**Hand-over note: contest robot for an engineering course**

I visited a university team that enters a robot in its design course's ball-collecting contest. They need one wheeled robot that drives itself, built on the course's construction-kit grid, so that students can alter it by hand between matches. One a year: this is the only one.

**The job**
- Pick 55 mm foam balls off a flat indoor floor and hold three, 150 g in all. A student empties it by hand. No grease on the balls.
- Drive at 0.2 m/s or more, and know its own travel to 10 mm.
- Start by itself on a lamp in the floor, tell light floor from dark, notice a wall behind it, and find the opponent's 40 kHz infrared beacon.
- Carry such a beacon itself, at least 250 mm up and visible all round.

**Limits**
- At the start it must fit 450 x 450 mm of floor and 400 mm of height, with leads and everything else that sticks out.
- 2 kg at most, without balls.
- The course charges 9.6 V nickel-cadmium packs. They want 30 minutes of practice on a charge.
- One switch within reach must stop everything.
- Students write programs with the course's 68HC11 tools.

**Must fit the kit**
- 8 mm pitch; beams 9.6 mm and plates 3.2 mm high; studs 4.8 mm across; pin holes 4.9 mm, midway between studs; gears of module 1.

**Money:** about 2,000 dollars for material, outside work and bought parts. The students' hours are free.

**Who makes it:** a small prototype workshop with a lathe, a mill, a laser cutter, filament, resin and nylon powder printers, and an electronics bench. Outside firms do injection moulding, casting, sheet metal, gear cutting and plating. Motors, electronics and hardware come from catalogues.

The designer's answer:

**Getting a ball off the floor**

The pick-up decides the layout. A 55 mm ball has its centre 27.5 mm up, and anything that touches it much higher presses it down. A ramp with a brush pushes the ball along the floor before it climbs. A lifting grab needs two more joints and an exact approach for every ball. I choose two chains that run inward on two sloping arms: they pinch the ball at its sides and carry it up without a pause.

The chains are 49.2 mm apart, so the ball is squeezed by up to 2.9 mm a side. Each runs round a tip gear whose axis is 39.2 mm from the middle, with the chain's outside at 14.6 mm radius. The nip angle is arccos(39.2 / 42.1) = 21 degrees, which asks a friction of 0.39. I count on 0.5 for foam.

Height comes from the slope. The arm hangs on a pivot 79 mm above the floor, and a short strut sets it 16.4 degrees down in the frame. The frame itself stands 15 degrees nose down, so the arm slopes 31.4 degrees. The chain's middle is then 32.5 mm up at the tip gear's axis and 25 mm at its nose, which brackets the ball's centre. With a level frame the tip would stand near 63 mm, above the whole ball.

Five 24-tooth gears back each chain's inner run, 32 mm apart. Below it a tiled rail stands out on each arm; the rails are 51.2 mm apart, so the ball rides on their edges. Past the fifth gear the chain turns away and the ball drops onto a brick sill. From there a tray falls 7 degrees to a wall at the rear. Three balls lie in line against that wall, between sides 64 mm apart.

The heaviest ball weighs 0.49 N and pulls 0.26 N down the slope. At 12 mm radius, shared by two chains, that is 1.5 mN m each. A 22 mm gear motor through 8:24 is rated at 50 mN m there, and moves the chain at up to 0.14 m/s. Friction decides here, not torque.

**Driving**

Four driven wheels would scrub when they turn. At 2 kg, a friction of 0.8 and a 165 mm wheelbase, that takes 0.8 x 19.6 x 0.083 = 1.3 N m, and the two sides give 0.38 N m at rated torque. So there are two driven wheels and a caster.

Each wheel has a size 180 motor and a train of kit gears, 5:1, 3:1 and 3:1, or 45:1. On the 7.9 V behind its bridge the motor turns at 3,600 rpm unloaded: 80 rpm at a 68.8 mm tyre, or 0.29 m/s. At stall it gives 10 mN m x 45 x about 0.48 = 0.22 N m. At 1.55 kg, with about two thirds on the driven wheels, the tyre slips at 0.17 N m even with a friction of 1, so the motor isn't held stalled. At the rated 0.05 N m the speed drops to about 0.22 m/s. Leaving out a 3:1 step would put the stall under 0.1 N m, too near the rated 0.05. The 48% assumes greased holes and teeth; dry sintered nylon drags far more.

A spare 16-tooth gear on the wheel axle runs through a slotted light barrier. That gives 32 edges a turn, one for each 6.8 mm of travel.

**What may be nylon and what may not**

The pieces take more than forty shapes. Moulds for one robot would use up the budget many times over, so beams, plates, gears and pins are sintered in PA12 and dyed. The powder carries a beam's hollow underside, where filament would need supports. In return, the bed scatters more than the 0.08 mm press fit. A trial beam and gear set the machine's offset, and each piece is tried on its mate. Running axles are 4.6 mm in 4.9 mm holes.

The wheel's middle hangs 32 mm outside the middle of the outer beam, with the axle's bearings 24 mm apart. The cross section has I = 15 mm4. At 6.5 N, the wheel's share at the 2 kg limit, nylon sags by 6.5 x 32² x 56 / (3 x 1,700 x 15) = 5 mm, and at the expected weight still by about 4. Aluminium 6061 sags by 0.12 mm. The train's third shaft carries at least 0.17 N m over 24 mm between its gears; nylon would twist by about 27 degrees, so it is aluminium too, as are the mast's two axles. All are milled and hard anodised.

**Holding a stack of beams together**

Studs are weak in tension, so beams on end are pinned across the stacks. One brace on each side is a diagonal on a 3-4-5 triangle: 48 mm along, 64 mm up. Where two pins join the same two beams, the second is a diamond pin that gives way along the line of holes. A beam across the arms' tails, behind their pivots, turns the ball's squeeze into pressure on the mounts.

The caster is a 32 mm rubber ring with 8 mm of trail. Its bearing plates tilt back 15.4 degrees in the frame, so the swivel stands upright within half a degree.

**Power, boards and leads**

Eight cells of 1.4 Ah hang under the tray in two releasable ties. With all four motors stalled the draw is 2 x 0.56 + 2 x 0.67 + 0.4 = 2.9 A, so a 3 A fuse and one toggle switch lie in the plus line. The 172 x 110 mm controller carries the 68HC11 and an L293 bridge for each motor. A 96 x 34 mm sensor board plugs in 11 mm above it. The boards are etched and soldered on our bench; some of their parts, such as the processor and the 3 A fuse, aren't drawn.

Leads arch over the deck to keyed plugs, and those between the arms keep to the sides, clear of the ball. Teeth and chains on the arms stay dry; only the axle holes there get grease.

**Building and servicing**

The gearboxes come first: axles through the outer rail, gears on, inner rail to close. Tray, cross members and caster tie them together. Then come the inner walls with the wheel motors, the arms built on the bench, side walls, deck, controller and mast. The battery and wheels follow, and the leads are laid last. To change the pack, open two ties and pull one plug. The controller lifts off with the five round bricks it is glued to.

**Check against the brief**

- Three balls, 150 g: there is room for them; the pick-up is to be tested. The chain has no tensioner, and if it hangs slack a 50 g ball may be lost between two gears; the slack run then needs a sprung roller. A ball near 52 mm may not be gripped. Emptying by hand isn't shown: there are 59 mm between rear wall and deck, but motor and sensor leads cross the gap and must be moved.
- Clean balls: to be tested; chains and arm teeth are dry.
- Speed: 0.22 m/s at rated load against 0.2, but on an estimated 48% and the full 9.6 V; the train's drag must be measured, and the speed on a nearly empty pack.
- Travel to 10 mm: one edge is 6.8 mm, but slip and the tyre's give add up over a run; to be tested. The light barriers are glued on by eye.
- Start lamp, floor, rear wall and opponent: a start-light sensor, two floor sensors, two bump switches and two receivers are fitted; to be tested. The motors have no spark suppression; each needs a capacitor across its tabs.
- Beacon: height met, about 320 mm at the lowest diode. Eight diodes look all round, but the ring leans 15 degrees with the frame, so its range is to be tested.
- Size: met, about 370 mm wide over the lead loops, 333 long and 340 high.
- Mass: met on an estimate of 1.55 kg; to be weighed.
- 30 minutes on a 9.6 V pack: met on an estimated 1.7 A, since 1.4 / 1.7 gives 49 minutes.
- One stop switch: the toggle cuts the plus line to everything, but the left encoder's lead lies across its throw to off and must be moved. 68HC11: the controller is meant for it, but its circuit isn't in the model yet and must be drawn; to be tested with the course's tools.
- Kit grid, altered by hand: met for the frame's sizes, but the pins' square catches may not let go by hand and need a slope; motors are screwed, and boards and some sensors glued.
- Cost: not costed; to be priced before ordering. Sintering, catalogue motors and our own boards serve it.

The weak spot, still open, is the nylon frame. The sweeper gears at the arm tips stand 7 mm off the floor as built, and I expect 5 to 6 mm of sag, with a tape light shield brushing the floor. The arm mounts must be stiffened and the shield trimmed. Nylon also creeps, so the robot is stored with its arm tips propped. In the wheel train the low idler's overhung nylon axle has the least margin, an estimated 43 of 48 MPa at tyre slip. That leaves out fatigue, so it must become aluminium too.

design.py (build123d, millimetres) builds the pieces and their assembly, and ends with product, the parts list, where each made piece names the folder of its shop programs. Part 1 of 3:

FILE: design.py
"""A ball-collecting contest robot, put together from the beams, plates and gears of a construction kit.

Two wheels drive it; two chains pinch a ball, carry it up between the arms and drop it in the tray.
Places are given in the frame's own axes: x along the wheel axle, y to the rear, z up the braces,
from the middle of the axle. The frame stands nose down on its caster (POSE).
"""

import math
from contextlib import contextmanager
from functools import cache
from itertools import accumulate, pairwise

from build123d import *


# ================================================================ sizes of the kit (Technic system)
# A kit's pieces are mouldings; for one robot they are sintered in nylon and dyed
PITCH = 8
PLATE_H = 3.2
BEAM_H = 3 * PLATE_H
PLAY = 0.2  # a body is this much smaller than its cells
WIDTH = PITCH - PLAY
GLUE = 0.05
# The powder bed scatters more than the grip: a trial beam and gear set its offset, each piece is tried on its mate,
# and one that pulls off under 3 N a stud or 5 N a cross hole is printed again.
GRIP = 0.08  # interference of studs and axles
SNUG = 0.04  # interference of snapped pins and contacts, play on an axle's flanks and a motor's shaft
LEAD_IN = 0.3
STUD_D, STUD_H, STUD_BORE = 4.8, 1.7, 2.6
SOCKET = STUD_D - GRIP
SEAT_H = 1.9
WALL = (WIDTH - SOCKET) / 2
ROOF = 1.2
HOLE_D, HOLE_Z = 4.9, 5.6
RECESS_D, RECESS_DEPTH = 6.2, 0.9
BARREL_W, BARREL_FLAT, BARREL_KNEE = 6.8, 4, 4.2  # the rib that carries a hole through a beam
POST_D, TUBE_D, TUBE_BORE = 3.6, 6.9, 4.7  # what grips the studs from inside
# Sintered nylon drags where the kit's mouldings run dry. Once the gears are on, PTFE grease for plastics goes into every running hole
# and on the teeth of the wheel trains; the chains and the teeth on the arms stay dry, for the balls
AXLE_D, AXLE_RIB, AXLE_LEAD = 4.6, 1.8, 0.4  # 0.1 under the kit's, to run in sintered holes
STOP_D, STOP_H = 5.8, 0.6  # an axle's head
ROUND_NOTCH = 4  # where a stud breaks through a round brick's wall
COLLAR_D = 6
BUSH_D, BUSH_WAIST, BUSH_RIM = 7.4, 6.6, 1.1
JOINER_WEB = 1
PIN_SLOT, PIN_SLOT_L = 1.4, 6
PIN_LIP_D, PIN_LIP_W, PIN_LAND = 5.6, 3.2, 0.1  # a lead-in of 29 degrees and a square catch, higher than a moulded pin's
DIAMOND_LAND, DIAMOND_W = 1, 4.4  # a beam's second pin gives way along the line of the holes, whose distance scatters
WINDOW = (1, 6)  # for a pin's lip in a connector
PRESSURE_ANGLE, BACKLASH = 20, 0.3  # gears of module 1
GEAR_W, GEAR_WEB, GEAR_RIM = 3.8, 1.4, 1.4
GEAR_RADII = {8: (3, 5), 16: (6.6, 9.2), 24: (10.8, 12.9), 40: (18.8, 20.7)}  # root and tip, by teeth
PINION_ROOT_R, PINION_GRIP = 2.8, 0.03  # its bore is under the shaft by this share
PINION_SHIFT, PINION_TIP_R = 0.5, 5.3  # an arm's rows hold the loop's pinion 12.5 from its 16-tooth idler
GEAR_VENT_D = 1.4
SWEEPER_BOSS = 0.5  # keeps a sweeper's face off the arm's lower deck
PULLEY_D, LARGE_PULLEY_D, PULLEY_W, GROOVE_W, GROOVE_DEPTH = 24, 38, 3.6, 1.8, 1
RIM_RELIEF = 0.8  # inside the large pulley's rim, for the beacon's solder joints
DOME_D, DOME_H, DOME_SKIRT, DOME_LEAD_D = 28, 13, 5, 3
BENT_ARM = [(0, 0), (6, 0), (8, 2), (8, 4)]  # its corners, in pitches
BENT_ARM_W = 7.4
MOUNT_STUDS, MOUNT_PLATES, MOUNT_WALL, MOUNT_AXIS_Z = 4, 7, 2.4, 10.4  # of a wheel motor; the height sets 8 teeth on 40 at 24 mm
TYRE_D, TYRE_W, TYRE_SHOULDER, TYRE_CROWN, TYRE_WALL = 68.8, 40, 8, 1, 2.6
TREAD_BLOCKS, TREAD_W, TREAD_DEPTH = 24, 2, 0.8
HUB_D, HUB_W, HUB_WALL, HUB_WELL_W, HUB_STEP, HUB_SEAT, HUB_BOSS_L = 43, 37, 1.5, 26, 1, 2.5, 2 * WIDTH
CASTER_D, CASTER_W = 32, 4
TYRE_STRETCH, CASTER_STRETCH = 0.5, 0.3  # a side, on the rim

# ================================================================ sizes of what is bought
MOTOR_D, MOTOR_FLATS, MOTOR_L, MOTOR_SHAFT = 20, 15, 32, 2  # size 180
GEARBOX_D, GEARBOX_L, GEARMOTOR_L, GEARMOTOR_SHAFT = 22, 14, 36, 3  # the gear on the wheel axle runs under it and limits its length
CAN_D, CAN_FLATS, END_CAP_L, END_SEAM, END_BOSS, CAN_VENT = 27, 20, 4, 0.5, (8, 1.5), (6, 2)
TAB_SECTION = (0.4, 2)  # of a motor's solder tab
MOTOR_TAB, PILOT_D, MOTOR_PILOT_H, GEARMOTOR_PILOT_H = 3, 6.1, 1.5, 0.8  # a pilot fits the kit's recess
MOTOR_SHAFT_L, GEARMOTOR_SHAFT_L, SHAFT_FLAT = 18, 15.8, 0.15  # the flat takes this share of the diameter
SCREW_D, SCREW_L, SCREW_HOLE_L = 3, 12, 7  # ISO 7380
LIMITER_BORE = 3.2
MOTOR_SCREW_D, MOTOR_SCREW_L, MOTOR_SCREW_HEAD = 2, 5, (4, 1.6)  # ISO 7045
MOTOR_SCREW_PITCH, MOTOR_SCREW_CLEAR, MOTOR_HOLE_L = 12, 2.6, 3.5  # clearance to ISO 273 coarse
CHAIN_PITCH, CHAIN_PIN, CHAIN_IN, CHAIN_OUT, CHAIN_GAP, CHAIN_CHEEK = 2 * math.pi, 0.8, 0.5, 2.6, 4.6, 1.4
CHAIN_BAR, CHAIN_BAR_T = 2, 0.6  # a link's bridge passes over the teeth
CHAIN_LINKS, CHAIN_PLAY = 63, 0.4  # a pin's play each way in the gap between two teeth
BATTERY, VOLTS = (95.6, 87.6, 23.8), 9.6  # eight sub-C cells, four across and two long
STRAP_W, STRAP_T, STRAP_HEAD = 3.6, 1.1, (4.5, 7, 8)
HEADER, HEADER_H, HEADER_PIN, HEADER_PIN_L = 2.54, 8.5, 0.64, 6
PLUG_H, SLEEVE_H, SLEEVE_D = 5, 7, 3
STACK_ROWS, STACK_BODY_H = 6, 2.5  # the two headers that carry the sensor board
SENSOR_ROWS, KEY_ROW = 4, 1  # signal, a blind place that keys the plug, 5 V and ground
MOTOR_PORT, PORT_WALL, PORT_FLOOR, PORT_KEY = (7.4, 5.8, 7), 0.75, 1.5, 1.5  # a shrouded two-pole header
JACK, BARREL_D, BARREL_BORE, BARREL_L = (9, 11, 10), 5.5, 2.1, 9  # DC jack 5.5 x 2.1
SUPPLY_PLUG_L, SUPPLY_PLUG_D, SUPPLY_PLUG_Z = 33, 7, 5
RECEIVER, RECEIVER_EYE_Z = (9, 8, 28), 18
RECEIVER_TILT, RECEIVER_SPLAY = 15, 20  # level on the leaning frame, over the labels, and one to each side
DISPLAY, BEZEL = (80, 36), (70, 26, 6)  # 16 x 2 characters
ENCODER, ENCODER_SLOT, ENCODER_Z = (8, 12, 16), 5, 6
SENSOR, SENSOR_EYE = (7.8, 7.8, 10), 5
SWITCH, SWITCH_LEVER = (6.4, 10, 19), (4, 0.4, 22)
TO220, TO220_LEGS = (10, 4.5, 15), 3
SINK, SINK_FIN = (14, 7, 15), 1
DIP_W, DIP_PINS, DIP_BODY, DIP_STANDOFF = 7.62, 16, (6.4, 19.5, 3.4), 0.8
DIP_SINK, DIP_FINS = (9, 19, 6), 4
TOGGLE, TOGGLE_PITCH, TOGGLE_LEGS, TOGGLE_HOLE = (8, 13, 10), 4.7, 1.5, 1.9
TOGGLE_BUSH, TOGGLE_LEVER, TOGGLE_THROW = (6, 7), (3, 10), 12
LED_D, LED_L, LED_Z = 5, 8, 5
SOLDER_D, SOLDER_H = 1.8, 0.8  # the fillet round a leg, whose end in the board is left off

# ================================================================ sizes of boards and cut sheet
BOARD_T, BOARD_HOLE = 1.6, 5
BOARD, BOARD_CORNER, BOARD_Y = (172, 110), 2, 96
BEACON_D, BEACON_LEAD_R, LED_COUNT, LED_R = 46, 9, 8, 16
SENSOR_BOARD, SENSOR_BOARD_AT = (96, 34), (-36, 131)
TAPE_T, CREASE_R = 0.3, 1
# A folded tape: foot and top at each edge and crease, the widths of the leaves between them, and the angle of each crease.
FLAG = ([(3, 15), (0, 19), (2, 17), (0, 14)], (9, 7, 6), (35, -70))
TAB = ([(-40, -5), (-29, 0), (-31, -9), (-32, -19), (-26, -23)], (4, 5, 5, 5), (35, 35, 55))
STRIP = ([(0, 8), (0, 8)], (22,), ())

BASE = (Align.CENTER, Align.CENTER, Align.MIN)
TOP = (Align.CENTER, Align.CENTER, Align.MAX)


def row(count, step=PITCH):
    return [(i - (count - 1) / 2) * step for i in range(count)]


def grid(along, across, step=PITCH):
    return [(x, y) for x in row(along, step) for y in row(across, step)]


def polar(r, angle):
    return r * math.cos(angle), r * math.sin(angle)


# ================================================================ features that the kit's pieces share
@cache
def cross_hole():
    """Section of the hole that grips a cross axle on the tips of its ribs."""
    with BuildSketch() as section:
        Rectangle(HOLE_D, AXLE_RIB + SNUG)
        Rectangle(AXLE_RIB + SNUG, HOLE_D)
        Circle((AXLE_D - GRIP) / 2, mode=Mode.INTERSECT)
    return section.sketch


@cache
def stud(hollow=False):
    with BuildPart() as part:
        Cylinder(STUD_D / 2, STUD_H, align=BASE)
        chamfer(part.edges().sort_by(Axis.Z)[-1], LEAD_IN)
        if hollow:
            Cylinder(STUD_BORE / 2, STUD_H, align=BASE, mode=Mode.SUBTRACT)
    return part.part


@cache
def pin_hole():
    """Cutter for a pin hole along Z, with a recess at each end."""
    r, recess, floor = HOLE_D / 2, RECESS_D / 2, WIDTH / 2 - RECESS_DEPTH
    half = [(r, floor), (recess, floor), (recess, PITCH / 2), (0, PITCH / 2)]
    with BuildPart() as part:
        with BuildSketch(Plane.XZ):
            Polygon(*[(x, -z) for x, z in reversed(half)], *half, align=None)
        revolve(axis=Axis.Z)
    return part.part


@cache
def gripper(height, tube, bore=True):
    """The post between two studs or the tube between four, with a seat for each."""
    r = (TUBE_D if tube else POST_D) / 2
    with BuildPart() as part:
        Cylinder(r, height, align=BASE)
        if tube and bore:
            Cylinder(TUBE_BORE / 2, height, align=BASE, mode=Mode.SUBTRACT)
        with Locations(grid(2, 2 if tube else 1)):
            Cylinder(SOCKET / 2, SEAT_H, align=BASE, mode=Mode.SUBTRACT)
    return part.part


@cache
def barrel():
    """The rib that carries a hole through a beam's hollow, with its post."""
    half = [(BARREL_FLAT / 2, HOLE_Z - BARREL_W / 2), (BARREL_W / 2, BARREL_KNEE), (BARREL_W / 2, BEAM_H)]
    with BuildPart() as part:
        with BuildSketch(Plane.XZ):
            Polygon(*half, *[(-x, z) for x, z in reversed(half)], align=None)
        extrude(amount=WIDTH / 2, both=True)
        add(gripper(PLATE_H, tube=False))
    return part.part


@cache
def hollow(along, across, height, holed=False):
    """The room under a beam, plate or brick."""
    inside = barrel() if holed and across == 1 else gripper(height, across > 1, not holed)
    with BuildPart() as part:
        with BuildSketch():
            Rectangle(along * PITCH - PLAY - 2 * WALL, across * PITCH - PLAY - 2 * WALL)
        extrude(amount=height - ROOF)
        with Locations(grid(along - 1, max(across - 1, 1))):
            add(inside, mode=Mode.SUBTRACT)
    return part.part


@cache
def block(along, across, height, holed=False, studs=True):
    """A studded element along X, from the middle of its underside. Holes go across a beam and down through a plate."""
    is_beam = holed and across == 1
    with BuildPart() as part:
        with BuildSketch():
            Rectangle(along * PITCH - PLAY, across * PITCH - PLAY)
        extrude(amount=height)
        add(hollow(along, across, height, holed), mode=Mode.SUBTRACT)
        if is_beam:
            with Locations([Location((x, 0, HOLE_Z), (90, 0, 0)) for x in row(along - 1)]):
                add(pin_hole(), mode=Mode.SUBTRACT)
        elif holed:
            with Locations(grid(along - 1, across - 1)):
                Hole(HOLE_D / 2)
        if studs:
            with Locations([(x, y, height) for x, y in grid(along, across)]):
                add(stud(is_beam))
    return part.part


def beam(studs):
    return block(studs, 1, BEAM_H, holed=True)


def plate(along, across):
    return block(along, across, PLATE_H)


@cache
def axle(cells, stop=False):
    """A cross axle up Z; a stop is a head that lies in the recess of a hole."""
    with BuildPart() as part:
        with Locations((0, 0, PLAY)):
            Cylinder(AXLE_D / 2, cells * PITCH - 2 * PLAY, align=BASE)
        ends = part.edges().filter_by(GeomType.CIRCLE).sort_by(Axis.Z)
        chamfer(ends[-1] if stop else ends, AXLE_LEAD)
        with GridLocations(AXLE_RIB + AXLE_D, AXLE_RIB + AXLE_D, 2, 2):
            Box(AXLE_D, AXLE_D, cells * PITCH, align=BASE, mode=Mode.SUBTRACT)
        if stop:
            with Locations((0, 0, PLAY)):
                Cylinder(STOP_D / 2, STOP_H, align=BASE)
    return part.part


@cache
def bush(length, web=0):
    """A bush about the origin; with a web it joins two axles."""
    with BuildPart() as part:
        Cylinder(BUSH_WAIST / 2, length)
        with Locations([(0, 0, z) for z in row(2, length - BUSH_RIM)]):
            Cylinder(BUSH_D / 2, BUSH_RIM)
        extrude(cross_hole(), amount=length, both=True, mode=Mode.SUBTRACT)
        if web:
            Cylinder(BUSH_WAIST / 2, web)
    return part.part


@cache
def pin_shank(diamond):
    """One end of a friction pin, from its collar at the origin down Z. Two prongs snap their lips into the beam's far recess.

    The round pin is hollow; the diamond pin is solid, and bears on a narrow land along each prong.
    """
    r, reach = (HOLE_D + SNUG) / 2, PITCH - PLAY
    seat, floor = PLAY / 2 + RECESS_DEPTH, reach + PLAY / 2 - RECESS_DEPTH  # collar and lips leave no end play
    collar, bore = (PIN_LIP_D / 2, 0) if diamond else (COLLAR_D / 2, STUD_BORE / 2)
    half = [(collar, 0), (collar, seat), (r, seat), (r, floor), (PIN_LIP_D / 2, floor), (PIN_LIP_D / 2, floor + PIN_LAND), (HOLE_D / 2 - SNUG, reach), (bore, reach), (bore, 0)]
    with BuildPart() as part:
        with BuildSketch(Plane.XZ):
            Polygon(*[(x, -z) for x, z in reversed(half)], align=None)
        revolve(axis=Axis.Z)
        with Locations((0, 0, -reach)):
            Box(PIN_SLOT, PITCH, PIN_SLOT_L, align=BASE, mode=Mode.SUBTRACT)
        with Locations([(0, y, -reach) for y in row(2, PITCH + PIN_LIP_W)]):
            Box(PITCH, PITCH, reach - floor + PLAY, align=BASE, mode=Mode.SUBTRACT)  # the lips are flat beside the slot
        if diamond:
            side = [(r, DIAMOND_LAND / 2), (0, DIAMOND_W / 2), (-r, DIAMOND_LAND / 2)]
            with BuildSketch(Plane.XY.offset(-seat)):
                Circle(PITCH)
                Polygon(*side, *[(-x, -y) for x, y in side], align=None, mode=Mode.SUBTRACT)
            extrude(amount=seat - floor, mode=Mode.SUBTRACT)
    return part.part


@cache
def friction_pin(diamond=False):
    with BuildPart() as part:
        with Locations(Rot(0, 0, 0), Rot(180, 0, 0)):
            add(pin_shank(diamond))
    return part.part


@cache
def tooth_ring(teeth, root_r, tip_r, shift=0):
    """Involute teeth with one on +X; under the base circle the flank runs in radially."""
    pitch_r, step = teeth / 2, 2 * math.pi / teeth
    thickness = (math.pi - BACKLASH) / 2 + 2 * shift * math.tan(math.radians(PRESSURE_ANGLE))
    base_r = pitch_r * math.cos(math.radians(PRESSURE_ANGLE))
    start_r = max(base_r, root_r)

    def involute(r):
        angle = math.acos(base_r / r)
        return math.tan(angle) - angle

    def half(r):
        return thickness / teeth + involute(pitch_r) - involute(r)

    radii = (start_r, (start_r + tip_r) / 2, tip_r)
    with BuildSketch() as section:
        with BuildLine():
            for k in range(teeth):
                up = [polar(r, k * step - half(r)) for r in radii]
                down = [polar(r, k * step + half(r)) for r in reversed(radii)]
                left, right = k * step + half(start_r), (k + 1) * step - half(start_r)
                root = [polar(root_r, left), polar(root_r, right)]
                ThreePointArc(*up)
                Line(up[-1], down[0])
                ThreePointArc(*down)
                Polyline(*([down[-1], *root, polar(start_r, right)] if start_r > root_r else root))
        make_face()
    return section.sketch


@cache
def gear(teeth, shaft=0, shift=0):
    """A spur gear about Z: toothed rim, thin web, hub, and pin holes on the grid. A pinion fits a motor's flatted shaft."""
    root_r, tip_r = GEAR_RADII[teeth]
    root_r, tip_r = PINION_ROOT_R if shaft else root_r, PINION_TIP_R if shift else tip_r
    holes = [at for at in grid(4, 4) if math.hypot(*at) + BUSH_WAIST / 2 < root_r - GEAR_RIM]
    with BuildPart() as part:
        extrude(tooth_ring(teeth, root_r, tip_r, shift), amount=GEAR_W / 2, both=True)
        if teeth > 8:
            with Locations((0, 0, GEAR_WEB / 2), Location((0, 0, -GEAR_WEB / 2), (180, 0, 0))):
                Cylinder(root_r - GEAR_RIM, GEAR_W, align=BASE, mode=Mode.SUBTRACT)
        Cylinder(min(BUSH_WAIST / 2, root_r - 0.02), WIDTH)
        for at in holes:
            with Locations(at):
                Cylinder(BUSH_WAIST / 2, WIDTH if math.hypot(*at) < PITCH else GEAR_W)
        if holes:
            with Locations(holes):
                Hole(HOLE_D / 2)
        elif teeth > 8:
            with PolarLocations((BUSH_WAIST / 2 + root_r - GEAR_RIM) / 2, 4, 45):
                Hole(GEAR_VENT_D / 2)
        extrude(flatted(shaft * (1 - PINION_GRIP)) if shaft else cross_hole(), amount=WIDTH, both=True, mode=Mode.SUBTRACT)
    return part.part


@cache
def flatted(d):
    """Section of a motor shaft with its flat toward +X."""
    with BuildSketch() as section:
        Circle(d / 2)
        with Locations((d - d * SHAFT_FLAT, 0)):
            Rectangle(d, d, mode=Mode.SUBTRACT)
    return section.sketch


@cache
def pulley(d, width, relief=0):
    """A V-grooved pulley about Z, with six holes in its web."""
    r, rim_r, boss_r = d / 2, d / 2 - GROOVE_DEPTH - ROOF, BUSH_WAIST / 2
    rim = [(rim_r + relief, width / 2), (rim_r, width / 2 - relief)] if relief else [(rim_r, width / 2)]
    half = [(r - GROOVE_DEPTH, 0), (r, GROOVE_W / 2), (r, width / 2), *rim, (rim_r, GEAR_WEB / 2), (boss_r, GEAR_WEB / 2), (boss_r, WIDTH / 2), (0, WIDTH / 2)]
    with BuildPart() as part:
        with BuildSketch(Plane.XZ):
            Polygon(*[(x, -z) for x, z in reversed(half[1:])], *half, align=None)
        revolve(axis=Axis.Z)
        with PolarLocations((rim_r + boss_r) / 2, 6):
            Hole(d / 5 / 2)
        extrude(cross_hole(), amount=WIDTH, both=True, mode=Mode.SUBTRACT)
    return part.part


@cache
def round_hollow(cells):
    """The room under a round brick."""
    depth = BEAM_H - ROOF
    with BuildPart() as part:
        if cells == 1:
            Cylinder(SOCKET / 2, depth, align=BASE)
        else:
            r = (cells * PITCH - PLAY) / 2 - WALL
            Cylinder(r, depth, align=BASE)
            add(gripper(BEAM_H, tube=True, bore=False), mode=Mode.SUBTRACT)
            with Locations(grid(cells, cells)):
                Cylinder(SOCKET / 2, SEAT_H, align=BASE)
            with PolarLocations(PITCH / math.sqrt(2) + SOCKET / 2, 4, 45):
                Box(SOCKET, ROUND_NOTCH, SEAT_H, align=BASE)
    return part.part


@cache
def round_brick(cells):
    """A round brick; the large one has a cross hole and notches for the four studs under it."""
    r = (cells * PITCH - PLAY) / 2
    with BuildPart() as part:
        Cylinder(r, BEAM_H, align=BASE)
        add(round_hollow(cells), mode=Mode.SUBTRACT)
        with Locations([(x, y, BEAM_H) for x, y in grid(cells, cells)]):
            add(stud(cells == 1))
        if cells > 1:
            Cylinder(r, 2 * BEAM_H, align=BASE, mode=Mode.INTERSECT)
            extrude(cross_hole(), amount=BEAM_H, mode=Mode.SUBTRACT)
    return part.part


@cache
def tyre_body(wall=0):
    """The balloon tyre as a solid; with a wall, the room inside it."""
    r, z = TYRE_D / 2 - wall, TYRE_W / 2 - wall
    edge_r = r - TYRE_CROWN
    with BuildPart() as part:
        with BuildSketch(Plane.XZ) as section:
            with BuildLine():
                ThreePointArc((edge_r, -z), (r, 0), (edge_r, z))
                Polyline((edge_r, z), (0, z), (0, -z), (edge_r, -z))
            make_face()
            fillet(section.vertices().group_by(Axis.X)[-1], TYRE_SHOULDER - wall)
        revolve(axis=Axis.Z)
        if wall:
            with Locations((0, 0, HUB_WELL_W / 2 + PLAY), Location((0, 0, -HUB_WELL_W / 2 - PLAY), (180, 0, 0))):
                Cylinder(HUB_D / 2 + wall, TYRE_W, align=BASE, mode=Mode.SUBTRACT)  # the beads
            Cylinder(HUB_D / 2 - TYRE_STRETCH, 2 * TYRE_W)
    return part.part


def folded_tape(edges, leaves, creases):
    """Leaves side by side along X, the first lying on the XY plane; a positive crease folds the next one up."""
    at = Location()
    with BuildPart() as part:
        for (left, right), w, angle in zip(pairwise(edges), leaves, (*creases, 0)):
            with BuildSketch(Plane(at)):
                Polygon((0, left[0]), (w, right[0]), (w, right[1]), (0, left[1]), align=None)
            extrude(amount=TAPE_T)
            if angle:
                with BuildSketch(Plane(at * Location(Plane.YZ.offset(w)))):
                    with Locations((right[0], 0)):
                        Rectangle(right[1] - right[0], TAPE_T, align=(Align.MIN, Align.MIN))
                centre = TAPE_T + CREASE_R if angle > 0 else -CREASE_R
                revolve(axis=Axis((w, 0, centre), (0, -angle, 0)).located(at), revolution_arc=abs(angle))
                at *= Pos(w, 0, centre) * Rot(0, -angle, 0) * Pos(0, 0, -centre)
    return part.part


# ================================================================ made pieces
def make_axle_4():
    return axle(4)


def make_axle_5():
    return axle(5)


def make_axle_6():
    return axle(6)


def make_axle_8():
    return axle(8)


def make_axle_10():
    return axle(10)


def make_axle_12():
    return axle(12)


def make_beam_1x2():
    return beam(2)


def make_beam_1x4():
    return beam(4)


def make_beam_1x6():
    return beam(6)


def make_beam_1x8():
    return beam(8)


def make_beam_1x10():
    return beam(10)


def make_beam_1x12():
    return beam(12)


def make_beam_1x16():
    return beam(16)


def make_gear_8():
    return gear(8)


def make_gear_16():
    return gear(16)


def make_gear_24():
    return gear(24)


def make_gear_40():
    return gear(40)


def make_plate_1x2():
    return plate(2, 1)


def make_plate_1x4():
    return plate(4, 1)


def make_plate_1x6():
    return plate(6, 1)


def make_plate_1x8():
    return plate(8, 1)


def make_plate_2x2():
    return plate(2, 2)


def make_plate_2x4():
    return plate(4, 2)


def make_plate_4x4():
    return plate(4, 4)


def make_plate_4x8():
    return plate(8, 4)


def make_plate_6x10():
    return plate(10, 6)


def make_brick_2x4():
    return block(4, 2, BEAM_H)


def make_tile_1x4():
    return block(4, 1, PLATE_H, studs=False)


def make_tile_1x6():
    return block(6, 1, PLATE_H, studs=False)


def make_tile_1x8():
    return block(8, 1, PLATE_H, studs=False)


def make_holed_plate_2x4():
    return block(4, 2, PLATE_H, holed=True)


def make_round_brick_1x1():
    return round_brick(1)


def make_round_brick_2x2():
    return round_brick(2)


def make_stop_axle():
    return axle(2, stop=True)


def make_long_stop_axle():
    return axle(3, stop=True)


def make_bush():
    return bush(WIDTH)


def make_half_bush():
    return bush(PITCH / 2 - PLAY)


def make_axle_joiner():
    return bush(2 * PITCH - PLAY, JOINER_WEB)


def make_wheel_pinion():
    return gear(8, MOTOR_SHAFT)


def make_loop_pinion():
    return gear(8, GEARMOTOR_SHAFT, PINION_SHIFT)


@cache
def make_sweeper():
    """A 24-tooth gear whose disc lies at the top of its hub and thins toward the tips, so that it clears the floor under a sloping arm."""
    (root_r, tip_r), hub_r, top = GEAR_RADII[24], BUSH_WAIST / 2, WIDTH / 2 - SWEEPER_BOSS
    with BuildPart() as part:
        with BuildSketch(Plane.XY.offset(top)):
            add(tooth_ring(24, root_r, tip_r))
        extrude(amount=-GEAR_W)
        with BuildSketch(Plane.XZ):
            Polygon((hub_r, top - GEAR_W), (tip_r + PLAY, top - GEAR_W), (tip_r + PLAY, top - GEAR_WEB), align=None)
        revolve(axis=Axis.Z, mode=Mode.SUBTRACT)
        Cylinder(hub_r, WIDTH)
        with PolarLocations((hub_r + root_r) / 2, 4, 45):
            Hole(HOLE_D / 2)
        extrude(cross_hole(), amount=WIDTH, both=True, mode=Mode.SUBTRACT)
    return part.part


def make_pulley():
    return pulley(PULLEY_D, PULLEY_W)


def make_large_pulley():
    return pulley(LARGE_PULLEY_D, WIDTH, RIM_RELIEF)


def make_pin():
    return friction_pin()


def make_diamond_pin():
    return friction_pin(diamond=True)


@cache
def make_connector():
    """Takes two pins at right angles: an eye along Z, and a socket along X whose pin snaps into a window."""
    mouth = PITCH + WIDTH / 2
    with BuildPart() as part:
        with BuildSketch():
            Circle(WIDTH / 2)
            Rectangle(mouth, WIDTH, align=(Align.MIN, Align.CENTER))
        extrude(amount=WIDTH / 2, both=True)
        add(pin_hole(), mode=Mode.SUBTRACT)
        with Locations(Location((mouth, 0, 0), (0, 90, 0))):
            CounterBoreHole(HOLE_D / 2, RECESS_D / 2, RECESS_DEPTH, WIDTH - RECESS_DEPTH + PLAY)
        with BuildSketch():
            with Locations((PITCH - WIDTH / 2 + RECESS_DEPTH - WINDOW[0] / 2, 0)):
                Rectangle(*WINDOW)
        extrude(amount=WIDTH, both=True, mode=Mode.SUBTRACT)
    return part.part


@cache
def make_bent_arm():
    corners = [Vector(x, y) * PITCH for x, y in BENT_ARM]
    legs = list(zip(corners, corners[1:]))
    holes = [a + (b - a).normalized() * PITCH * k for a, b in legs[::2] for k in range(round((b - a).length / PITCH) + 1)]
    with BuildPart() as part:
        with BuildSketch():
            for a, b in legs:
                SlotCenterPoint((a + b) / 2, b, BENT_ARM_W)
        extrude(amount=WIDTH / 2, both=True)
        with Locations(holes[1:-1]):
            add(pin_hole(), mode=Mode.SUBTRACT)
        with BuildSketch():
            with Locations(holes[0], holes[-1]):
                add(cross_hole())
            with Locations((corners[1] + corners[2]) / 2):
                SlotCenterToCenter((corners[2] - corners[1]).length - 2 * PITCH, HOLE_D, rotation=45)
        extrude(amount=WIDTH, both=True, mode=Mode.SUBTRACT)
    return part.part


@cache
def make_slope_1x2():
    """A tile that rises by one plate toward +X."""
    tile, end = block(2, 1, PLATE_H, studs=False), PITCH - PLAY / 2
    with BuildPart() as part:
        add(tile)
        with BuildSketch(Plane.XZ):
            Polygon((-end, PLATE_H), (end, PLATE_H), (end, 2 * PLATE_H), align=None)
        extrude(amount=WIDTH / 2, both=True)
    return part.part


@cache
def make_dome():
    """Covers the beacon's resistors and solder pads inside its ring of diodes; its boss grips the mast, and the lead comes in through the roof."""
    with BuildPart() as part:
        for wall, mode in ((0, Mode.ADD), (ROOF, Mode.SUBTRACT)):
            r, rise = DOME_D / 2 - wall, DOME_H - DOME_SKIRT - wall
            with BuildSketch(Plane.XZ):
                with Locations((0, DOME_SKIRT)):
                    Ellipse(r, rise)
                Rectangle(r, DOME_SKIRT, align=(Align.MIN, Align.MIN))
                Rectangle(r, DOME_H, align=(Align.MIN, Align.MIN), mode=Mode.INTERSECT)
            revolve(axis=Axis.Z, mode=mode)
        Cylinder(BUSH_D / 2, DOME_H - ROOF, align=BASE)
        extrude(cross_hole(), amount=DOME_H - 2 * ROOF, mode=Mode.SUBTRACT)
        with Locations((-BEACON_LEAD_R, 0, DOME_H)):
            Hole(DOME_LEAD_D / 2)
    return part.part


@cache
def mount_room():
    """The motor's pocket in its mount, and the holes for its pilot and screws."""
    seat, floor = MOUNT_WALL - WIDTH / 2, MOUNT_AXIS_Z - MOTOR_FLATS / 2 - SNUG
    height = MOUNT_PLATES * PLATE_H - WALL - floor
    with BuildPart() as part:
        with BuildSketch(Plane((0, seat, floor + height / 2), (1, 0, 0), (0, 1, 0))):
            RectangleRounded(MOUNT_STUDS * PITCH - 2 * MOUNT_WALL, height, ROOF)
        extrude(amount=PITCH - MOUNT_WALL)
        with Locations(Location((0, seat, MOUNT_AXIS_Z), (90, 0, 0))):
            Cylinder(RECESS_D / 2, MOUNT_WALL, align=BASE)
            with Locations(grid(2, 1, MOTOR_SCREW_PITCH)):
                Cylinder(MOTOR_SCREW_CLEAR / 2, MOUNT_WALL, align=BASE)
    return part.part


@cache
def mount_sockets():
    return hollow(MOUNT_STUDS, 1, PLATE_H - PLAY)


@cache
def make_motor_mount():
    """Is built into a wall of beams. The motor lies on its floor."""
    with BuildPart() as part:
        with BuildSketch():
            Rectangle(MOUNT_STUDS * PITCH - PLAY, WIDTH)
        extrude(amount=MOUNT_PLATES * PLATE_H)
        add([mount_sockets(), mount_room()], mode=Mode.SUBTRACT)
        with Locations([(x, 0, MOUNT_PLATES * PLATE_H) for x in row(MOUNT_STUDS)]):
            add(stud(hollow=True))
    return part.part


@cache
def make_hub():
    """A deep dish with a web in the middle; the tyre's beads seat on each side of its raised well."""
    r, z, well_z, boss_r, boss_z = HUB_D / 2, HUB_W / 2, HUB_WELL_W / 2, BUSH_D / 2, HUB_BOSS_L / 2
    half = [(r + HUB_STEP, 0), (r + HUB_STEP, well_z), (r, well_z), (r, well_z + HUB_SEAT), (r - LEAD_IN, z),
            (r - HUB_WALL, z), (r - HUB_WALL, HUB_WALL / 2), (boss_r, HUB_WALL / 2), (boss_r, boss_z), (0, boss_z)]
    with BuildPart() as part:
        with BuildSketch(Plane.XZ):
            Polygon(*[(x, -y) for x, y in reversed(half[1:])], *half, align=None)
        revolve(axis=Axis.Z)
        with PolarLocations(r / 2 + 1, 6):
            Hole(HOLE_D / 2)
        extrude(cross_hole(), amount=HUB_W, both=True, mode=Mode.SUBTRACT)
    return part.part


@cache
def make_tyre():
    shoulder_r = TYRE_D / 2 - TYRE_CROWN - TREAD_DEPTH
    with BuildPart() as part:
        add(tyre_body())
        add(tyre_body(TYRE_WALL), mode=Mode.SUBTRACT)
        for side in (1, -1):
            with Locations((0, 0, side * TYRE_W / 2)):
                with PolarLocations(shoulder_r + TYRE_WALL, TREAD_BLOCKS, 90 * side / TREAD_BLOCKS):
                    Box(2 * TYRE_WALL, TREAD_W, TYRE_W - PITCH, mode=Mode.SUBTRACT)
    return part.part


@cache
def make_caster_tyre():
    """A ring whose inner rib lies in the pulley's groove."""
    r, seat_r = CASTER_D / 2, PULLEY_D / 2 - CASTER_STRETCH
    half = [(seat_r - GROOVE_DEPTH + 0.5, 0.3), (seat_r, GROOVE_W / 2), (seat_r, CASTER_W / 2), (r, CASTER_W / 2)]
    with BuildPart() as part:
        with BuildSketch(Plane.XZ) as section:
            Polygon(*[(x, -z) for x, z in half], *reversed(half), align=None)
            fillet(section.vertices().group_by(Axis.X)[-1], CASTER_W / 3)
        revolve(axis=Axis.Z)
    return part.part


def make_tape_flag():
    return folded_tape(*FLAG)


def make_tape_tab():
    return folded_tape(*TAB)


def make_tape_strip():
    return folded_tape(*STRIP)


@cache
def make_controller():
    """The bare board; five holes go over the studs of the round bricks that it is glued to, and three take the main switch's lugs."""
    with BuildPart() as part:
        with BuildSketch():
            RectangleRounded(*BOARD, BOARD_CORNER)
            with Locations([(x, y - BOARD_Y) for x, y in BOARD_POSTS]):
                Circle(BOARD_HOLE / 2, mode=Mode.SUBTRACT)
            with Locations((TOGGLE_AT[0], TOGGLE_AT[1] - BOARD_Y)):
                with Locations(grid(1, 3, TOGGLE_PITCH)):
                    Circle(TOGGLE_HOLE / 2, mode=Mode.SUBTRACT)
        extrude(amount=BOARD_T)
    return part.part


@cache
def make_sensor_board():
    """The bare upper board of the stack."""
    with BuildPart() as part:
        with BuildSketch():
            RectangleRounded(*SENSOR_BOARD, BOARD_CORNER)
        extrude(amount=BOARD_T)
    return part.part


@cache
def make_beacon_board():
    with BuildPart() as part:
        with BuildSketch():
            Circle(BEACON_D / 2)
            Circle(BOARD_HOLE / 2, mode=Mode.SUBTRACT)
        extrude(amount=BOARD_T)
    return part.part


# ================================================================ bought pieces, modelled simply
def motor_pilot(shaft, height):
    Cylinder(PILOT_D / 2, height, align=BASE)
    Cylinder(shaft / 2 + SNUG, height, align=BASE, mode=Mode.SUBTRACT)


@cache
def make_wheel_motor():
    with BuildPart() as part:
        with BuildSketch():
            Circle(MOTOR_D / 2)
            Rectangle(MOTOR_D, MOTOR_FLATS, mode=Mode.INTERSECT)
        extrude(amount=-MOTOR_L)
        chamfer(part.faces().filter_by(Plane.XY).edges(), 0.5)
        with Locations((0, 0, -MOTOR_L / 2)):
            Cylinder(MOTOR_FLATS / 2 - 1, MOTOR_L - 8, mode=Mode.SUBTRACT)
        Cylinder(MOTOR_SHAFT / 2 + SNUG, MOTOR_L - 1, align=TOP, mode=Mode.SUBTRACT)
        motor_pilot(MOTOR_SHAFT, MOTOR_PILOT_H)
        with Locations(grid(2, 1, MOTOR_SCREW_PITCH)):
            Cylinder(MOTOR_SCREW_D / 2, MOTOR_HOLE_L, align=TOP, mode=Mode.SUBTRACT)
        with Locations([(x, 0, -MOTOR_L) for x in row(2, MOTOR_D / 2)]):
            Box(*TAB_SECTION, MOTOR_TAB, align=TOP)
    return part.part


def rotor(shaft, reach, length, core_d):
    with BuildPart() as part:
        Cylinder(shaft / 2, length - 1.2, align=TOP)
        extrude(flatted(shaft), amount=reach)
        with Locations((0, 0, -length / 2)):
            Cylinder(core_d / 2, length - 8.3)
    return part.part


@cache
def make_wheel_rotor():
    return rotor(MOTOR_SHAFT, MOTOR_SHAFT_L, MOTOR_L, MOTOR_FLATS - 2.6)


@cache
def make_loop_motor():
    """A round gearbox on a flat-sided can, with vents, an end cap, a bearing boss and two tabs that point to the arm's tip."""
    seam = END_CAP_L - GEARMOTOR_L
    with BuildPart() as part:
        with BuildSketch(Plane.XY.offset(-GEARBOX_L)) as can:
            Circle(CAN_D / 2)
            Rectangle(CAN_FLATS, CAN_D, mode=Mode.INTERSECT)
            fillet(can.vertices(), ROOF)
        extrude(amount=GEARBOX_L - GEARMOTOR_L)
        chamfer(part.faces().filter_by(Plane.XY).edges(), END_SEAM)
        with BuildSketch(Plane.XY.offset(seam)):
            Circle(CAN_D)
            add(offset(can.sketch_local, -END_SEAM, mode=Mode.PRIVATE), mode=Mode.SUBTRACT)
        extrude(amount=END_SEAM, mode=Mode.SUBTRACT)
        with Locations([(x, 0, seam + END_CAP_L) for x in row(2, CAN_FLATS)]):
            Box(2 * ROOF, *CAN_VENT, mode=Mode.SUBTRACT)
        with Locations((0, 0, -GEARMOTOR_L)):
            Cylinder(END_BOSS[0] / 2, END_BOSS[1], align=TOP)
        with Locations([(x, -CAN_D / 2, seam - END_CAP_L / 2) for x in row(2, CAN_FLATS / 2)]):
            Box(TAB_SECTION[0], 2 * MOTOR_TAB, TAB_SECTION[1])
        Cylinder(GEARBOX_D / 2, GEARBOX_L, align=TOP)
        with Locations((0, 0, -GEARBOX_L / 2)):
            Cylinder(PITCH / 2, GEARBOX_L - 8, mode=Mode.SUBTRACT)
        Cylinder(GEARMOTOR_SHAFT / 2 + SNUG, GEARBOX_L - 1, align=TOP, mode=Mode.SUBTRACT)
        motor_pilot(GEARMOTOR_SHAFT, GEARMOTOR_PILOT_H)
        with Locations((0, PITCH), (0, -PITCH)):
            Cylinder(SCREW_D / 2, SCREW_HOLE_L, align=TOP, mode=Mode.SUBTRACT)
    return part.part


@cache
def make_loop_shaft():
    return rotor(GEARMOTOR_SHAFT, GEARMOTOR_SHAFT_L, GEARBOX_L, PITCH - 0.6)


@cache
def make_screw():
    with BuildPart() as part:
        with BuildSketch(Plane.XZ):
            with BuildLine():
                Polyline((1.15, 1.65), (0, 1.65), (0, -SCREW_L), (SCREW_D / 2, -SCREW_L), (SCREW_D / 2, 0), (2.85, 0), (2.85, 0.25))
                ThreePointArc((2.85, 0.25), (2.1, 1.1), (1.15, 1.65))
            make_face()
        revolve(axis=Axis.Z)
        with BuildSketch(Plane.XY.offset(1.65)):
            RegularPolygon(1, 6, major_radius=False)
        extrude(amount=-1, mode=Mode.SUBTRACT)
    return part.part


@cache
def make_limiter():
    """A brass sleeve in a pin hole, from the motor's face to the screw's head: it takes the screw's force off the beam."""
    with BuildPart() as part:
        Cylinder((HOLE_D + SNUG) / 2, WIDTH - RECESS_DEPTH, align=BASE)
        chamfer(part.edges().sort_by(Axis.Z)[0], LEAD_IN)
        Cylinder(LIMITER_BORE / 2, WIDTH, align=BASE, mode=Mode.SUBTRACT)
    return part.part


@cache
def make_motor_screw():
    d, h = MOTOR_SCREW_HEAD
    with BuildPart() as part:
        Cylinder(d / 2, h, align=BASE)
        fillet(part.edges().sort_by(Axis.Z)[-1], h / 2)
        Cylinder(MOTOR_SCREW_D / 2, MOTOR_SCREW_L, align=TOP)
        with Locations((0, 0, h), Location((0, 0, h), (0, 0, 90))):
            Box(MOTOR_SCREW_D, 0.5, 1, align=TOP, mode=Mode.SUBTRACT)
    return part.part


def chain_wraps(wheels):
    """The angles at which the chain meets and leaves each wheel, going clockwise."""
    go = [math.atan2(s2 - s, x2 - x) + math.acos((r - r2) / math.hypot(x2 - x, s2 - s)) for (x, s, r), (x2, s2, r2) in zip(wheels, wheels[1:] + wheels[:1])]
    return [(b + (a - b) % (2 * math.pi), b) for a, b in zip(go[-1:] + go[:-1], go)]


def chain_path(wheels, out=0):
    """The line of the chain's pins, or one further out: an arc on each wheel and a straight to the next."""
    edges = []
    for (x, s, r), (x2, s2, r2), (come, go) in zip(wheels, wheels[1:] + wheels[:1], chain_wraps(wheels)):
        arc = [Vector(x, s) + Vector(polar(r + out, angle)) for angle in (come, (come + go) / 2, go)]
        edges += [Edge.make_three_point_arc(*arc), Edge.make_line(arc[-1], Vector(x2, s2) + Vector(polar(r2 + out, go)))]
    return edges


@cache
def chain_wheels():
    """What the chain runs round; the slack run bulges as far as its whole number of links lets it."""
    low, high = -PITCH, PITCH
    while high - low > 1e-6:
        bulge = (low + high) / 2
        wheels = CHAIN_WHEELS + [(x + bulge, s, r) for x, s, r in CHAIN_BULGES]
        low, high = (bulge, high) if Wire(chain_path(wheels)).length < CHAIN_LINKS * CHAIN_PITCH else (low, bulge)
    return wheels


@cache
def make_chain():
    """The closed loop of links, in the plane of the gears."""
    # The links are drawn as one piece
    wheels = chain_wheels()
    path = Wire(chain_path(wheels))
    marks = [Location(Plane(path @ u, path % u, (0, 0, 1))) for u in (k / CHAIN_LINKS for k in range(CHAIN_LINKS))]
    with BuildPart() as part:
        with BuildSketch():
            add(Face(Wire(chain_path(wheels, CHAIN_OUT)), [Wire(chain_path(wheels, -CHAIN_IN))]))
            with Locations([mark * Pos(0, CHAIN_OUT) for mark in marks]):
                Rectangle(CHAIN_CHEEK, CHAIN_CHEEK, rotation=45, mode=Mode.SUBTRACT)
        extrude(amount=CHAIN_GAP / 2 + CHAIN_CHEEK, both=True)
        Box(400, 400, CHAIN_GAP, mode=Mode.SUBTRACT)
        with Locations(marks):
            Cylinder(CHAIN_PIN / 2, CHAIN_GAP)
        with Locations([mark * Pos(CHAIN_PITCH / 4, CHAIN_BAR) for mark in marks]):
            Box(CHAIN_PITCH / 2, CHAIN_BAR_T, CHAIN_GAP)
    return part.part


@cache
def make_battery():
    """From the middle of its upper face."""
    w, length, h = BATTERY
    with BuildPart() as part:
        with BuildSketch(Plane.XZ):
            RectangleRounded(w, h, (h - PLAY) / 2, align=(Align.CENTER, Align.MAX))
        extrude(amount=length / 2, both=True)
    return part.part


@cache
def make_cable_tie():
    """A cable tie, drawn tight through a row of the tray's holes and round the battery."""
    w, _, h = BATTERY
    top = -math.sqrt(HOLE_D**2 - STRAP_W**2) / 2
    half = [(TRAY_SIDE[1] * PITCH + PLAY, top), (w / 2, level_z(-1) - PITCH), (w / 2, level_z(-1) - h)]
    with BuildPart() as part:
        with BuildSketch(Plane.XZ) as band:
            Polygon(*[(-x, z) for x, z in half], *reversed(half), align=None)
            fillet(band.vertices().group_by(Axis.Y)[-1], STRAP_T)
            fillet(band.vertices().filter_by(lambda corner: corner.Y < level_z(-1)), (h - PLAY) / 2)
            inside = band.sketch
            offset(amount=STRAP_T)
            add(inside, mode=Mode.SUBTRACT)
        extrude(amount=STRAP_W / 2, both=True)
        with Locations((-w / 2 - PLAY, 0, level_z(-1) - h / 2)):
            Box(*STRAP_HEAD, align=(Align.MAX, Align.CENTER, Align.CENTER))
    return part.part


def contacts(ways, rows=SENSOR_ROWS):
    """Places of a header's pins; a sensor's way has a blind one."""
    return [(x, y) for x in row(ways, HEADER) for k, y in enumerate(row(rows, HEADER)) if (rows, k) != (SENSOR_ROWS, KEY_ROW)]


@cache
def socket(ways, rows=SENSOR_ROWS):
    with BuildPart() as part:
        Box(ways * HEADER, rows * HEADER, HEADER_H, align=BASE)
        with Locations([(x, y, HEADER_H) for x, y in contacts(ways, rows)]):
            Hole((HEADER_PIN - SNUG) / 2, HEADER_PIN_L + 0.5)
    return part.part


def make_analogue_socket():
    return socket(WAYS["analogue"])


def make_digital_socket():
    return socket(WAYS["digital"])


def make_port():
    return socket(1)


def make_display_socket():
    return socket(2, 7)


def make_stack_socket():
    return socket(2, STACK_ROWS)


def header_pins(ways, rows=SENSOR_ROWS):
    with Locations(contacts(ways, rows)):
        Cylinder(HEADER_PIN / 2, HEADER_PIN_L, align=TOP)


@cache
def make_stack_header():
    """Is soldered under the sensor board; from the top of its socket."""
    with BuildPart() as part:
        Box(2 * HEADER, STACK_ROWS * HEADER, STACK_BODY_H, align=BASE)
        header_pins(2, STACK_ROWS)
    return part.part


@cache
def plug_body(w, d, top_w):
    """A plug's grip, and the sleeve that is shrunk over its lead."""
    with BuildPart() as part:
        Box(w, d, PLUG_H, align=BASE)
        with BuildSketch(Plane.XY.offset(PLUG_H)):
            Rectangle(w, d)
        with BuildSketch(Plane.XY.offset(PLUG_H + SLEEVE_H)):
            Rectangle(top_w, SLEEVE_D)
        loft()
    return part.part


@cache
def make_plug():
    """Three pins in four places, so that it goes in one way round only."""
    with BuildPart() as part:
        add(plug_body(HEADER - PLAY, SENSOR_ROWS * HEADER, HEADER - 2 * PLAY))
        header_pins(1)
    return part.part


@cache
def make_motor_port():
    """Two pins in a shroud, whose back wall is slotted for the plug's key."""
    w, d, h = MOTOR_PORT
    with BuildPart() as part:
        Box(w, d, h, align=BASE)
        with Locations((0, 0, PORT_FLOOR)):
            Box(w - 2 * PORT_WALL, d - 2 * PORT_WALL, h, align=BASE, mode=Mode.SUBTRACT)
            Box(PORT_KEY, d, h, align=(Align.CENTER, Align.MIN, Align.MIN), mode=Mode.SUBTRACT)
            with Locations(grid(2, 1, HEADER)):
                Cylinder(HEADER_PIN / 2, h - PORT_FLOOR - 1, align=BASE)
    return part.part

@cache
def make_motor_plug():
    """From the rim of its port."""
    w, d, depth = MOTOR_PORT[0] - 2 * PORT_WALL - PLAY, MOTOR_PORT[1] - 2 * PORT_WALL - PLAY, MOTOR_PORT[2] - PORT_FLOOR
    with BuildPart() as part:
        add(plug_body(w, d, SLEEVE_D))
        Box(w, d, depth, align=TOP)
        Box(PORT_KEY - PLAY, MOTOR_PORT[1] / 2, depth, align=(Align.CENTER, Align.MIN, Align.MAX))
        with Locations(grid(2, 1, HEADER)):
            Cylinder((HEADER_PIN - SNUG) / 2, depth, align=TOP, mode=Mode.SUBTRACT)
    return part.part


@cache
def make_supply_socket():
    """An upright DC jack, with plus on its pin."""
    with BuildPart() as part:
        Box(*JACK, align=BASE)
        with Locations((0, 0, JACK[2])):
            Cylinder((BARREL_D + PLAY) / 2, BARREL_L, align=TOP, mode=Mode.SUBTRACT)
        Cylinder(BARREL_BORE / 2, JACK[2] - 1, align=BASE)
    return part.part


@cache
def make_supply_plug():
    """An angled DC plug, from the top of its jack; the battery's plus lies inside the barrel."""
    with BuildPart() as part:
        Cylinder(SUPPLY_PLUG_D / 2 + 1, 2 * SUPPLY_PLUG_Z, align=BASE)
        fillet(part.edges().sort_by(Axis.Z)[-1], 1)
        with Locations(Location((0, 0, SUPPLY_PLUG_Z), (0, 90, 0))):
            Cone(SUPPLY_PLUG_D / 2 + 0.5, SUPPLY_PLUG_D / 2 - 1, SUPPLY_PLUG_L, align=BASE)
        Cylinder(BARREL_D / 2, BARREL_L, align=TOP)
        Cylinder((BARREL_BORE - SNUG) / 2, BARREL_L, align=TOP, mode=Mode.SUBTRACT)
    return part.part


@cache
def make_receiver():
    """An infrared receiver in a pointed hood of black tape, open to the front and upward."""
    w, d, h = RECEIVER
    with BuildPart() as part:
        with BuildSketch(Plane.XZ):
            Polygon((-HEADER / 2, 0), (HEADER / 2, 0), (w / 2, h / 2), (w / 2, h - w), (0, h), (-w / 2, h - w), (-w / 2, h / 2), align=None)
        extrude(amount=d / 2, both=True)
        Box(HEADER, SENSOR_ROWS * HEADER, PLUG_H, align=BASE)
        with Locations(Location((0, -d / 2, RECEIVER_EYE_Z), (90 - RECEIVER_TILT, 0, 0))):
            Cylinder(SENSOR_EYE / 2, d / 2, mode=Mode.SUBTRACT)
        header_pins(1)
    return part.part


@cache
def make_display():
    """The display's own board, on its pins and two feet."""
    with BuildPart() as part:
        Box(*DISPLAY, BOARD_T, align=BASE)
        with Locations((DISPLAY_PINS_X, 0)):
            header_pins(2, 7)
        with Locations([(3 - DISPLAY[0] / 2, y) for y in row(2, DISPLAY[1] - 6)]):
            Cylinder(2, HEADER_H, align=TOP)
    return part.part


@cache
def make_display_glass():
    with BuildPart() as part:
        Box(*BEZEL, align=BASE)
        with Locations((0, 0, BEZEL[2])):
            Box(BEZEL[0] - 6, BEZEL[1] - 8, 0.6, align=TOP, mode=Mode.SUBTRACT)
    return part.part


@cache
def make_encoder():
    """A slotted light barrier, wrapped in black tape; it counts the teeth of a gear."""
    with BuildPart() as part:
        Box(*ENCODER, align=BASE)
        chamfer(part.edges().group_by(Axis.Z)[-1], 2)
        Box(ENCODER_SLOT, ENCODER[1], GEAR_RADII[24][1] + 1 - ENCODER_Z, align=BASE, mode=Mode.SUBTRACT)
    return part.part


@cache
def make_light_sensor():
    """A shrouded sensor that looks down Z."""
    with BuildPart() as part:
        Box(*SENSOR, align=TOP)
        with Locations((0, 0, -SENSOR[2])):
            Cylinder(SENSOR_EYE / 2, SENSOR[2] / 2, mode=Mode.SUBTRACT)
    return part.part


@cache
def make_bump_switch():
    with BuildPart() as part:
        Box(*SWITCH, align=(Align.CENTER, Align.MIN, Align.MIN))
        with Locations(Location((0, SWITCH[1] - PLAY, 1), (-12, 0, 0))):
            Box(*SWITCH_LEVER, align=BASE)
    return part.part


@cache
def make_infrared_diode():
    """Bent on its leads to look along +X."""
    with BuildPart() as part:
        with Locations(Location((1, 0, LED_Z), (0, 90, 0))):
            Cylinder(LED_D / 2, LED_L, align=BASE)
            fillet(part.edges().sort_by(Axis.X)[-1], LED_D / 2 - 0.1)
            Cylinder(LED_D / 2 + 0.4, 1, align=BASE)
        with Locations([(0, y) for y in row(2, HEADER)]):
            Box(0.6, 0.6, LED_Z, align=BASE)
            Cone(SOLDER_D / 2, SOLDER_D / 3, SOLDER_H, align=BASE)
            with Locations((0.4, 0, LED_Z)):
                Box(1.4, 0.6, 0.6)
    return part.part


@cache
def make_regulator():
    """A TO-220 on its legs, with a finned sink clipped to its back."""
    w, d, h = SINK
    with BuildPart() as part:
        with Locations([(x, 0) for x in row(3, HEADER)]):
            Box(0.8, 0.5, TO220_LEGS, align=BASE)
            Cone(SOLDER_D / 2, SOLDER_D / 3, SOLDER_H, align=BASE)
        with Locations((0, 0, TO220_LEGS)):
            Box(*TO220, align=BASE)
        with Locations((0, -(TO220[1] + d) / 2, TO220_LEGS)):
            Box(w, d, h, align=BASE)
            with Locations([(x, -SINK_FIN) for x in row(4, (w - SINK_FIN) / 4)]):
                Box((w - 5 * SINK_FIN) / 4, d, h, align=BASE, mode=Mode.SUBTRACT)
    return part.part


@cache
def make_motor_bridge():
    """A dual in-line chip along Y, with a finned sink clipped on its back."""
    (w, length, h), top = DIP_SINK, DIP_STANDOFF + DIP_BODY[2]
    with BuildPart() as part:
        with Locations((0, 0, DIP_STANDOFF)):
            Box(*DIP_BODY, align=BASE)
        for y in row(DIP_PINS // 2, HEADER):
            with Locations((0, y, top / 2)):
                Box(DIP_W, 1.2, 0.3, align=BASE)
            with Locations([(x, y) for x in row(2, DIP_W)]):
                Box(0.3, 0.6, top / 2 + 0.2, align=BASE)
                Cone(SOLDER_D / 2, SOLDER_D / 3, SOLDER_H, align=BASE)
        with Locations((0, 0, top)):
            Box(*DIP_SINK, align=BASE)
            with Locations([(x, 0, SINK_FIN) for x in row(DIP_FINS - 1, (w - SINK_FIN) / (DIP_FINS - 1))]):
                Box((w - DIP_FINS * SINK_FIN) / (DIP_FINS - 1), length, h, align=BASE, mode=Mode.SUBTRACT)
    return part.part


@cache
def make_main_switch():
    """A miniature toggle on three legs, thrown to the rear: on."""
    with BuildPart() as part:
        with Locations(grid(1, 3, TOGGLE_PITCH)):
            Cone(SOLDER_D, SOLDER_D / 2, TOGGLE_LEGS, align=BASE)
        with Locations((0, 0, TOGGLE_LEGS)):
            Box(*TOGGLE, align=BASE)
        with Locations((0, 0, TOGGLE_LEGS + TOGGLE[2])):
            Cylinder(TOGGLE_BUSH[0] / 2, TOGGLE_BUSH[1], align=BASE)
        with Locations(Location((0, 0, TOGGLE_LEGS + TOGGLE[2] + TOGGLE_BUSH[1] - 1), (-TOGGLE_THROW, 0, 0))):
            Cone(TOGGLE_LEVER[0] / 3, TOGGLE_LEVER[0] / 2, TOGGLE_LEVER[1], align=BASE)
    return part.part


# ================================================================ the robot's plan
# Spans are in studs from the middle of the wheel axle; levels count plates from the rails' underside.
INNER, OUTER, LANE, TOWER, STEP = (9, 10), (12, 13), (10, 11), (11, 13), (12, 14)  # across: the rails and what stands on them
RAIL, RAIL_END = (-1, 15), (15, 21)
CROSS_BEAM, REAR_BEAM = (2, 3), (18, 19)
TRACK, BEARER, ELBOW, TRAY_SIDE, BRACKET, CHEEK, INSIDE = (1, 2), (2, 3), (3, 4), (4, 5), (5, 6), (7, 8), (8, 9)  # across, from the middle out
TRAY_PINS = ((3, 4), (16, -9))  # y in studs and level of the two pins that carry a side of the tray, 14 holes apart
# In studs down the tray
TRAY_WALL, TRAY_SILL, TRAY_FLOOR, STRAP_HOLES = (1, 17), (-1, 3), (3, 15), (6, 13)
BALL_D, PAYLOAD = 55, 0.15  # a foam ball, which the chains squeeze by up to 3 a side, and kg of the three that the tray takes
COLUMN, BLOCK, TAIL = (9, 13), (15, 19), (19, 21)
DECK_FRONT, DECK_REAR, DECK_SIDE = (4, 5), (20, 21), (11, 12)
DECK_LEVEL = 31
WHEEL_X = 132
LANES = (68, 84, 92)  # where gears run: inside the inner rail, and two between the rails
NOSE, LOW_RAIL, LOW_LEVEL, DIP_LEVEL = (-1, 3), (1, 7), -5, -8  # the cheek and the short rail that carry the low gears, and the cross beam under them
CHEEK_CLAMP_Y, RAIL_CLAMP_Y = 1, 5
# One wheel's train from the wheel back: y in studs and level of each axle, its length and inner end in studs, and what it carries in each lane.
# The wheel's outer gear meshes with nothing: the encoder counts its teeth, an edge for each 6.8 mm of travel.
TRAIN = {"wheel": ((0, 0), (10, 8), (16, None, 16)), "low idler": ((0, LOW_LEVEL), (2, 7), (16, None, None)), "third shaft": ((2, LOW_LEVEL), (6, 7), (16, None, 24)),
         "second shaft": ((2, 0), (4, 9), (None, 24, 8)), "idler": ((6, 0), (5, 8), ("Bush", 40, None)), "first shaft": ((9, 0), (4, 9), (None, 8, 40))}
# Each mesh from the wheel back: the two shafts and the lane; 1:1, then 3:1, 3:1 and 5:1.
TRAIN_MESHES = [("wheel", "low idler", 0), ("low idler", "third shaft", 0), ("third shaft", "second shaft", 2), ("second shaft", "idler", 1), ("idler", "first shaft", 1),
                ("first shaft", "wheel motor", 2)]
MOTOR_LEVEL, MOTOR_SEAT, WALL_TOP = 6, (7, 11), 13  # the motor mount, and the level of the beam over it
BRACES = [(10, 23, 13, 6), (16, 13, 3, 8), (20, 23, 13, 6)]  # y in studs, levels of the upper and lower pin, length
DIAGONAL = ((13, 3), (19, 23), 12)  # its two pins (y in studs, level), a 3-4-5 triangle, and its length
POST_Y, POST_LEVELS = 11, (3, WALL_TOP)  # the brace that clamps the inner wall
PIVOT_Y, STRUT_Y, STRUT_SPAN = 2, 9, 16  # the strut holds the tip so low that the chain meets a ball on the floor at its widest
PIVOT_S, STRUT_S, TIE_S = 128, 184, 184  # along the arm, from the tip gear
# An arm is a stack that lies on its side; these are the levels of its four rows of beams, from outside.
ARM_ROWS = (1, 4, 7, 11)
BACKING_S = (0, 32, 64, 96, 128)  # the five large gears
MOTOR_S, PINION_IDLER_S, UPPER_IDLER_S, GUIDE_S, HEAD_S = 104, 112, 144, 152, 160
SWEEPER_H = -16  # right under the lower deck, so that it stays off the floor when the nylon frame sags
BALL_EYE_S, BALL_EYE_H = 56, -PITCH - WIDTH / 2 - SENSOR[1] / 2
LEAD_UP = (4, 6)  # the slope that leads a ball onto the rail, in studs
TAB_H, TAB_GLUED, TAB_LEAN, STRIP_S, STRIP_H, PATCH_S = -4, 4, 12, 39, -16, -7
BENT_ARM_X = {1: 72, -1: -64}  # the innermost hole
MAST, MAST_PULLEY_Z = ((10, 12), (19, 21)), 248
SWIVEL_Y, HANGER_LEVEL, FORK_LEVEL, TRAIL = 20, -4, -11, 1  # y and trail in studs
FORK_SPAN = (-2, 2)  # in studs, about the swivel
STAY_Y, STAY_LEVEL, STAY_REACH, STAY_SPAN = 23, -1, -24, 16  # the stay that sets the swivel upright
BEARING_LEVELS = (-2, 4)  # the swivel's outer plates
YOKE, YOKE_LEVEL, YOKE_BRACES = (4, 10), -12, (7, 9)  # the beam that carries the tray's rear bracket, and the two braces that hang it
BRACKET_L, BACKSTOP = (2, 8), (-12, 4)  # in studs: the front and rear brackets' lengths; the black wall behind the balls
BOARD_POSTS = [(76, 52), (-76, 52), (76, 140), (-76, 140), (-4, 100)]
DISPLAY_AT, DISPLAY_PINS_X, REGULATOR_AT = (-32, 64), 36.5, (66, 110)
BRIDGES_AT, BRIDGE_PITCH, TOGGLE_AT = (48, 58), 12, (69, 90)
SOCKETS = {"left stack": (7, 126), "right stack": (-76, 126), "right eye": (19, 143), "left eye": (31, 143), "beacon": (58, 143), "supply": (79, 126),
           "left wheel": (16, 110), "left loop": (30, 78), "right wheel": (52, 88), "right loop": (36, 122)}
SENSOR_SOCKETS = {"analogue": (-45, 122), "digital": (-10, 122)}


def level_z(level):
    return level * PLATE_H - HOLE_Z


def hole_z(level):
    return level * PLATE_H


def middle(span):
    return sum(span) * PITCH / 2


def mirrored(span, side):
    return tuple(sorted(side * cell for cell in span))


def arm_x(level):
    """Of the holes in the arm's row at that level."""
    return LANE[0] * PITCH - HOLE_Z - level * PLATE_H


def swung(pivot, anchor, reach, span):
    """The slope of a beam on a pivot, when a strut from an anchor holds it 'reach' ahead of the pivot (behind, if negative)."""
    tie = pivot - anchor
    angle = math.acos((tie.length**2 + reach**2 - span**2) / (2 * tie.length * reach))
    return math.atan2(tie.Y, tie.X) - math.copysign(angle, tie.Y)


# A pin and a strut set the slope of each arm and of the swivel; the caster's height sets the lean of the whole frame.
PIVOT = Vector(PIVOT_Y * PITCH, hole_z(WALL_TOP))
STRUT_FOOT = Vector(STRUT_Y * PITCH, hole_z(WALL_TOP))
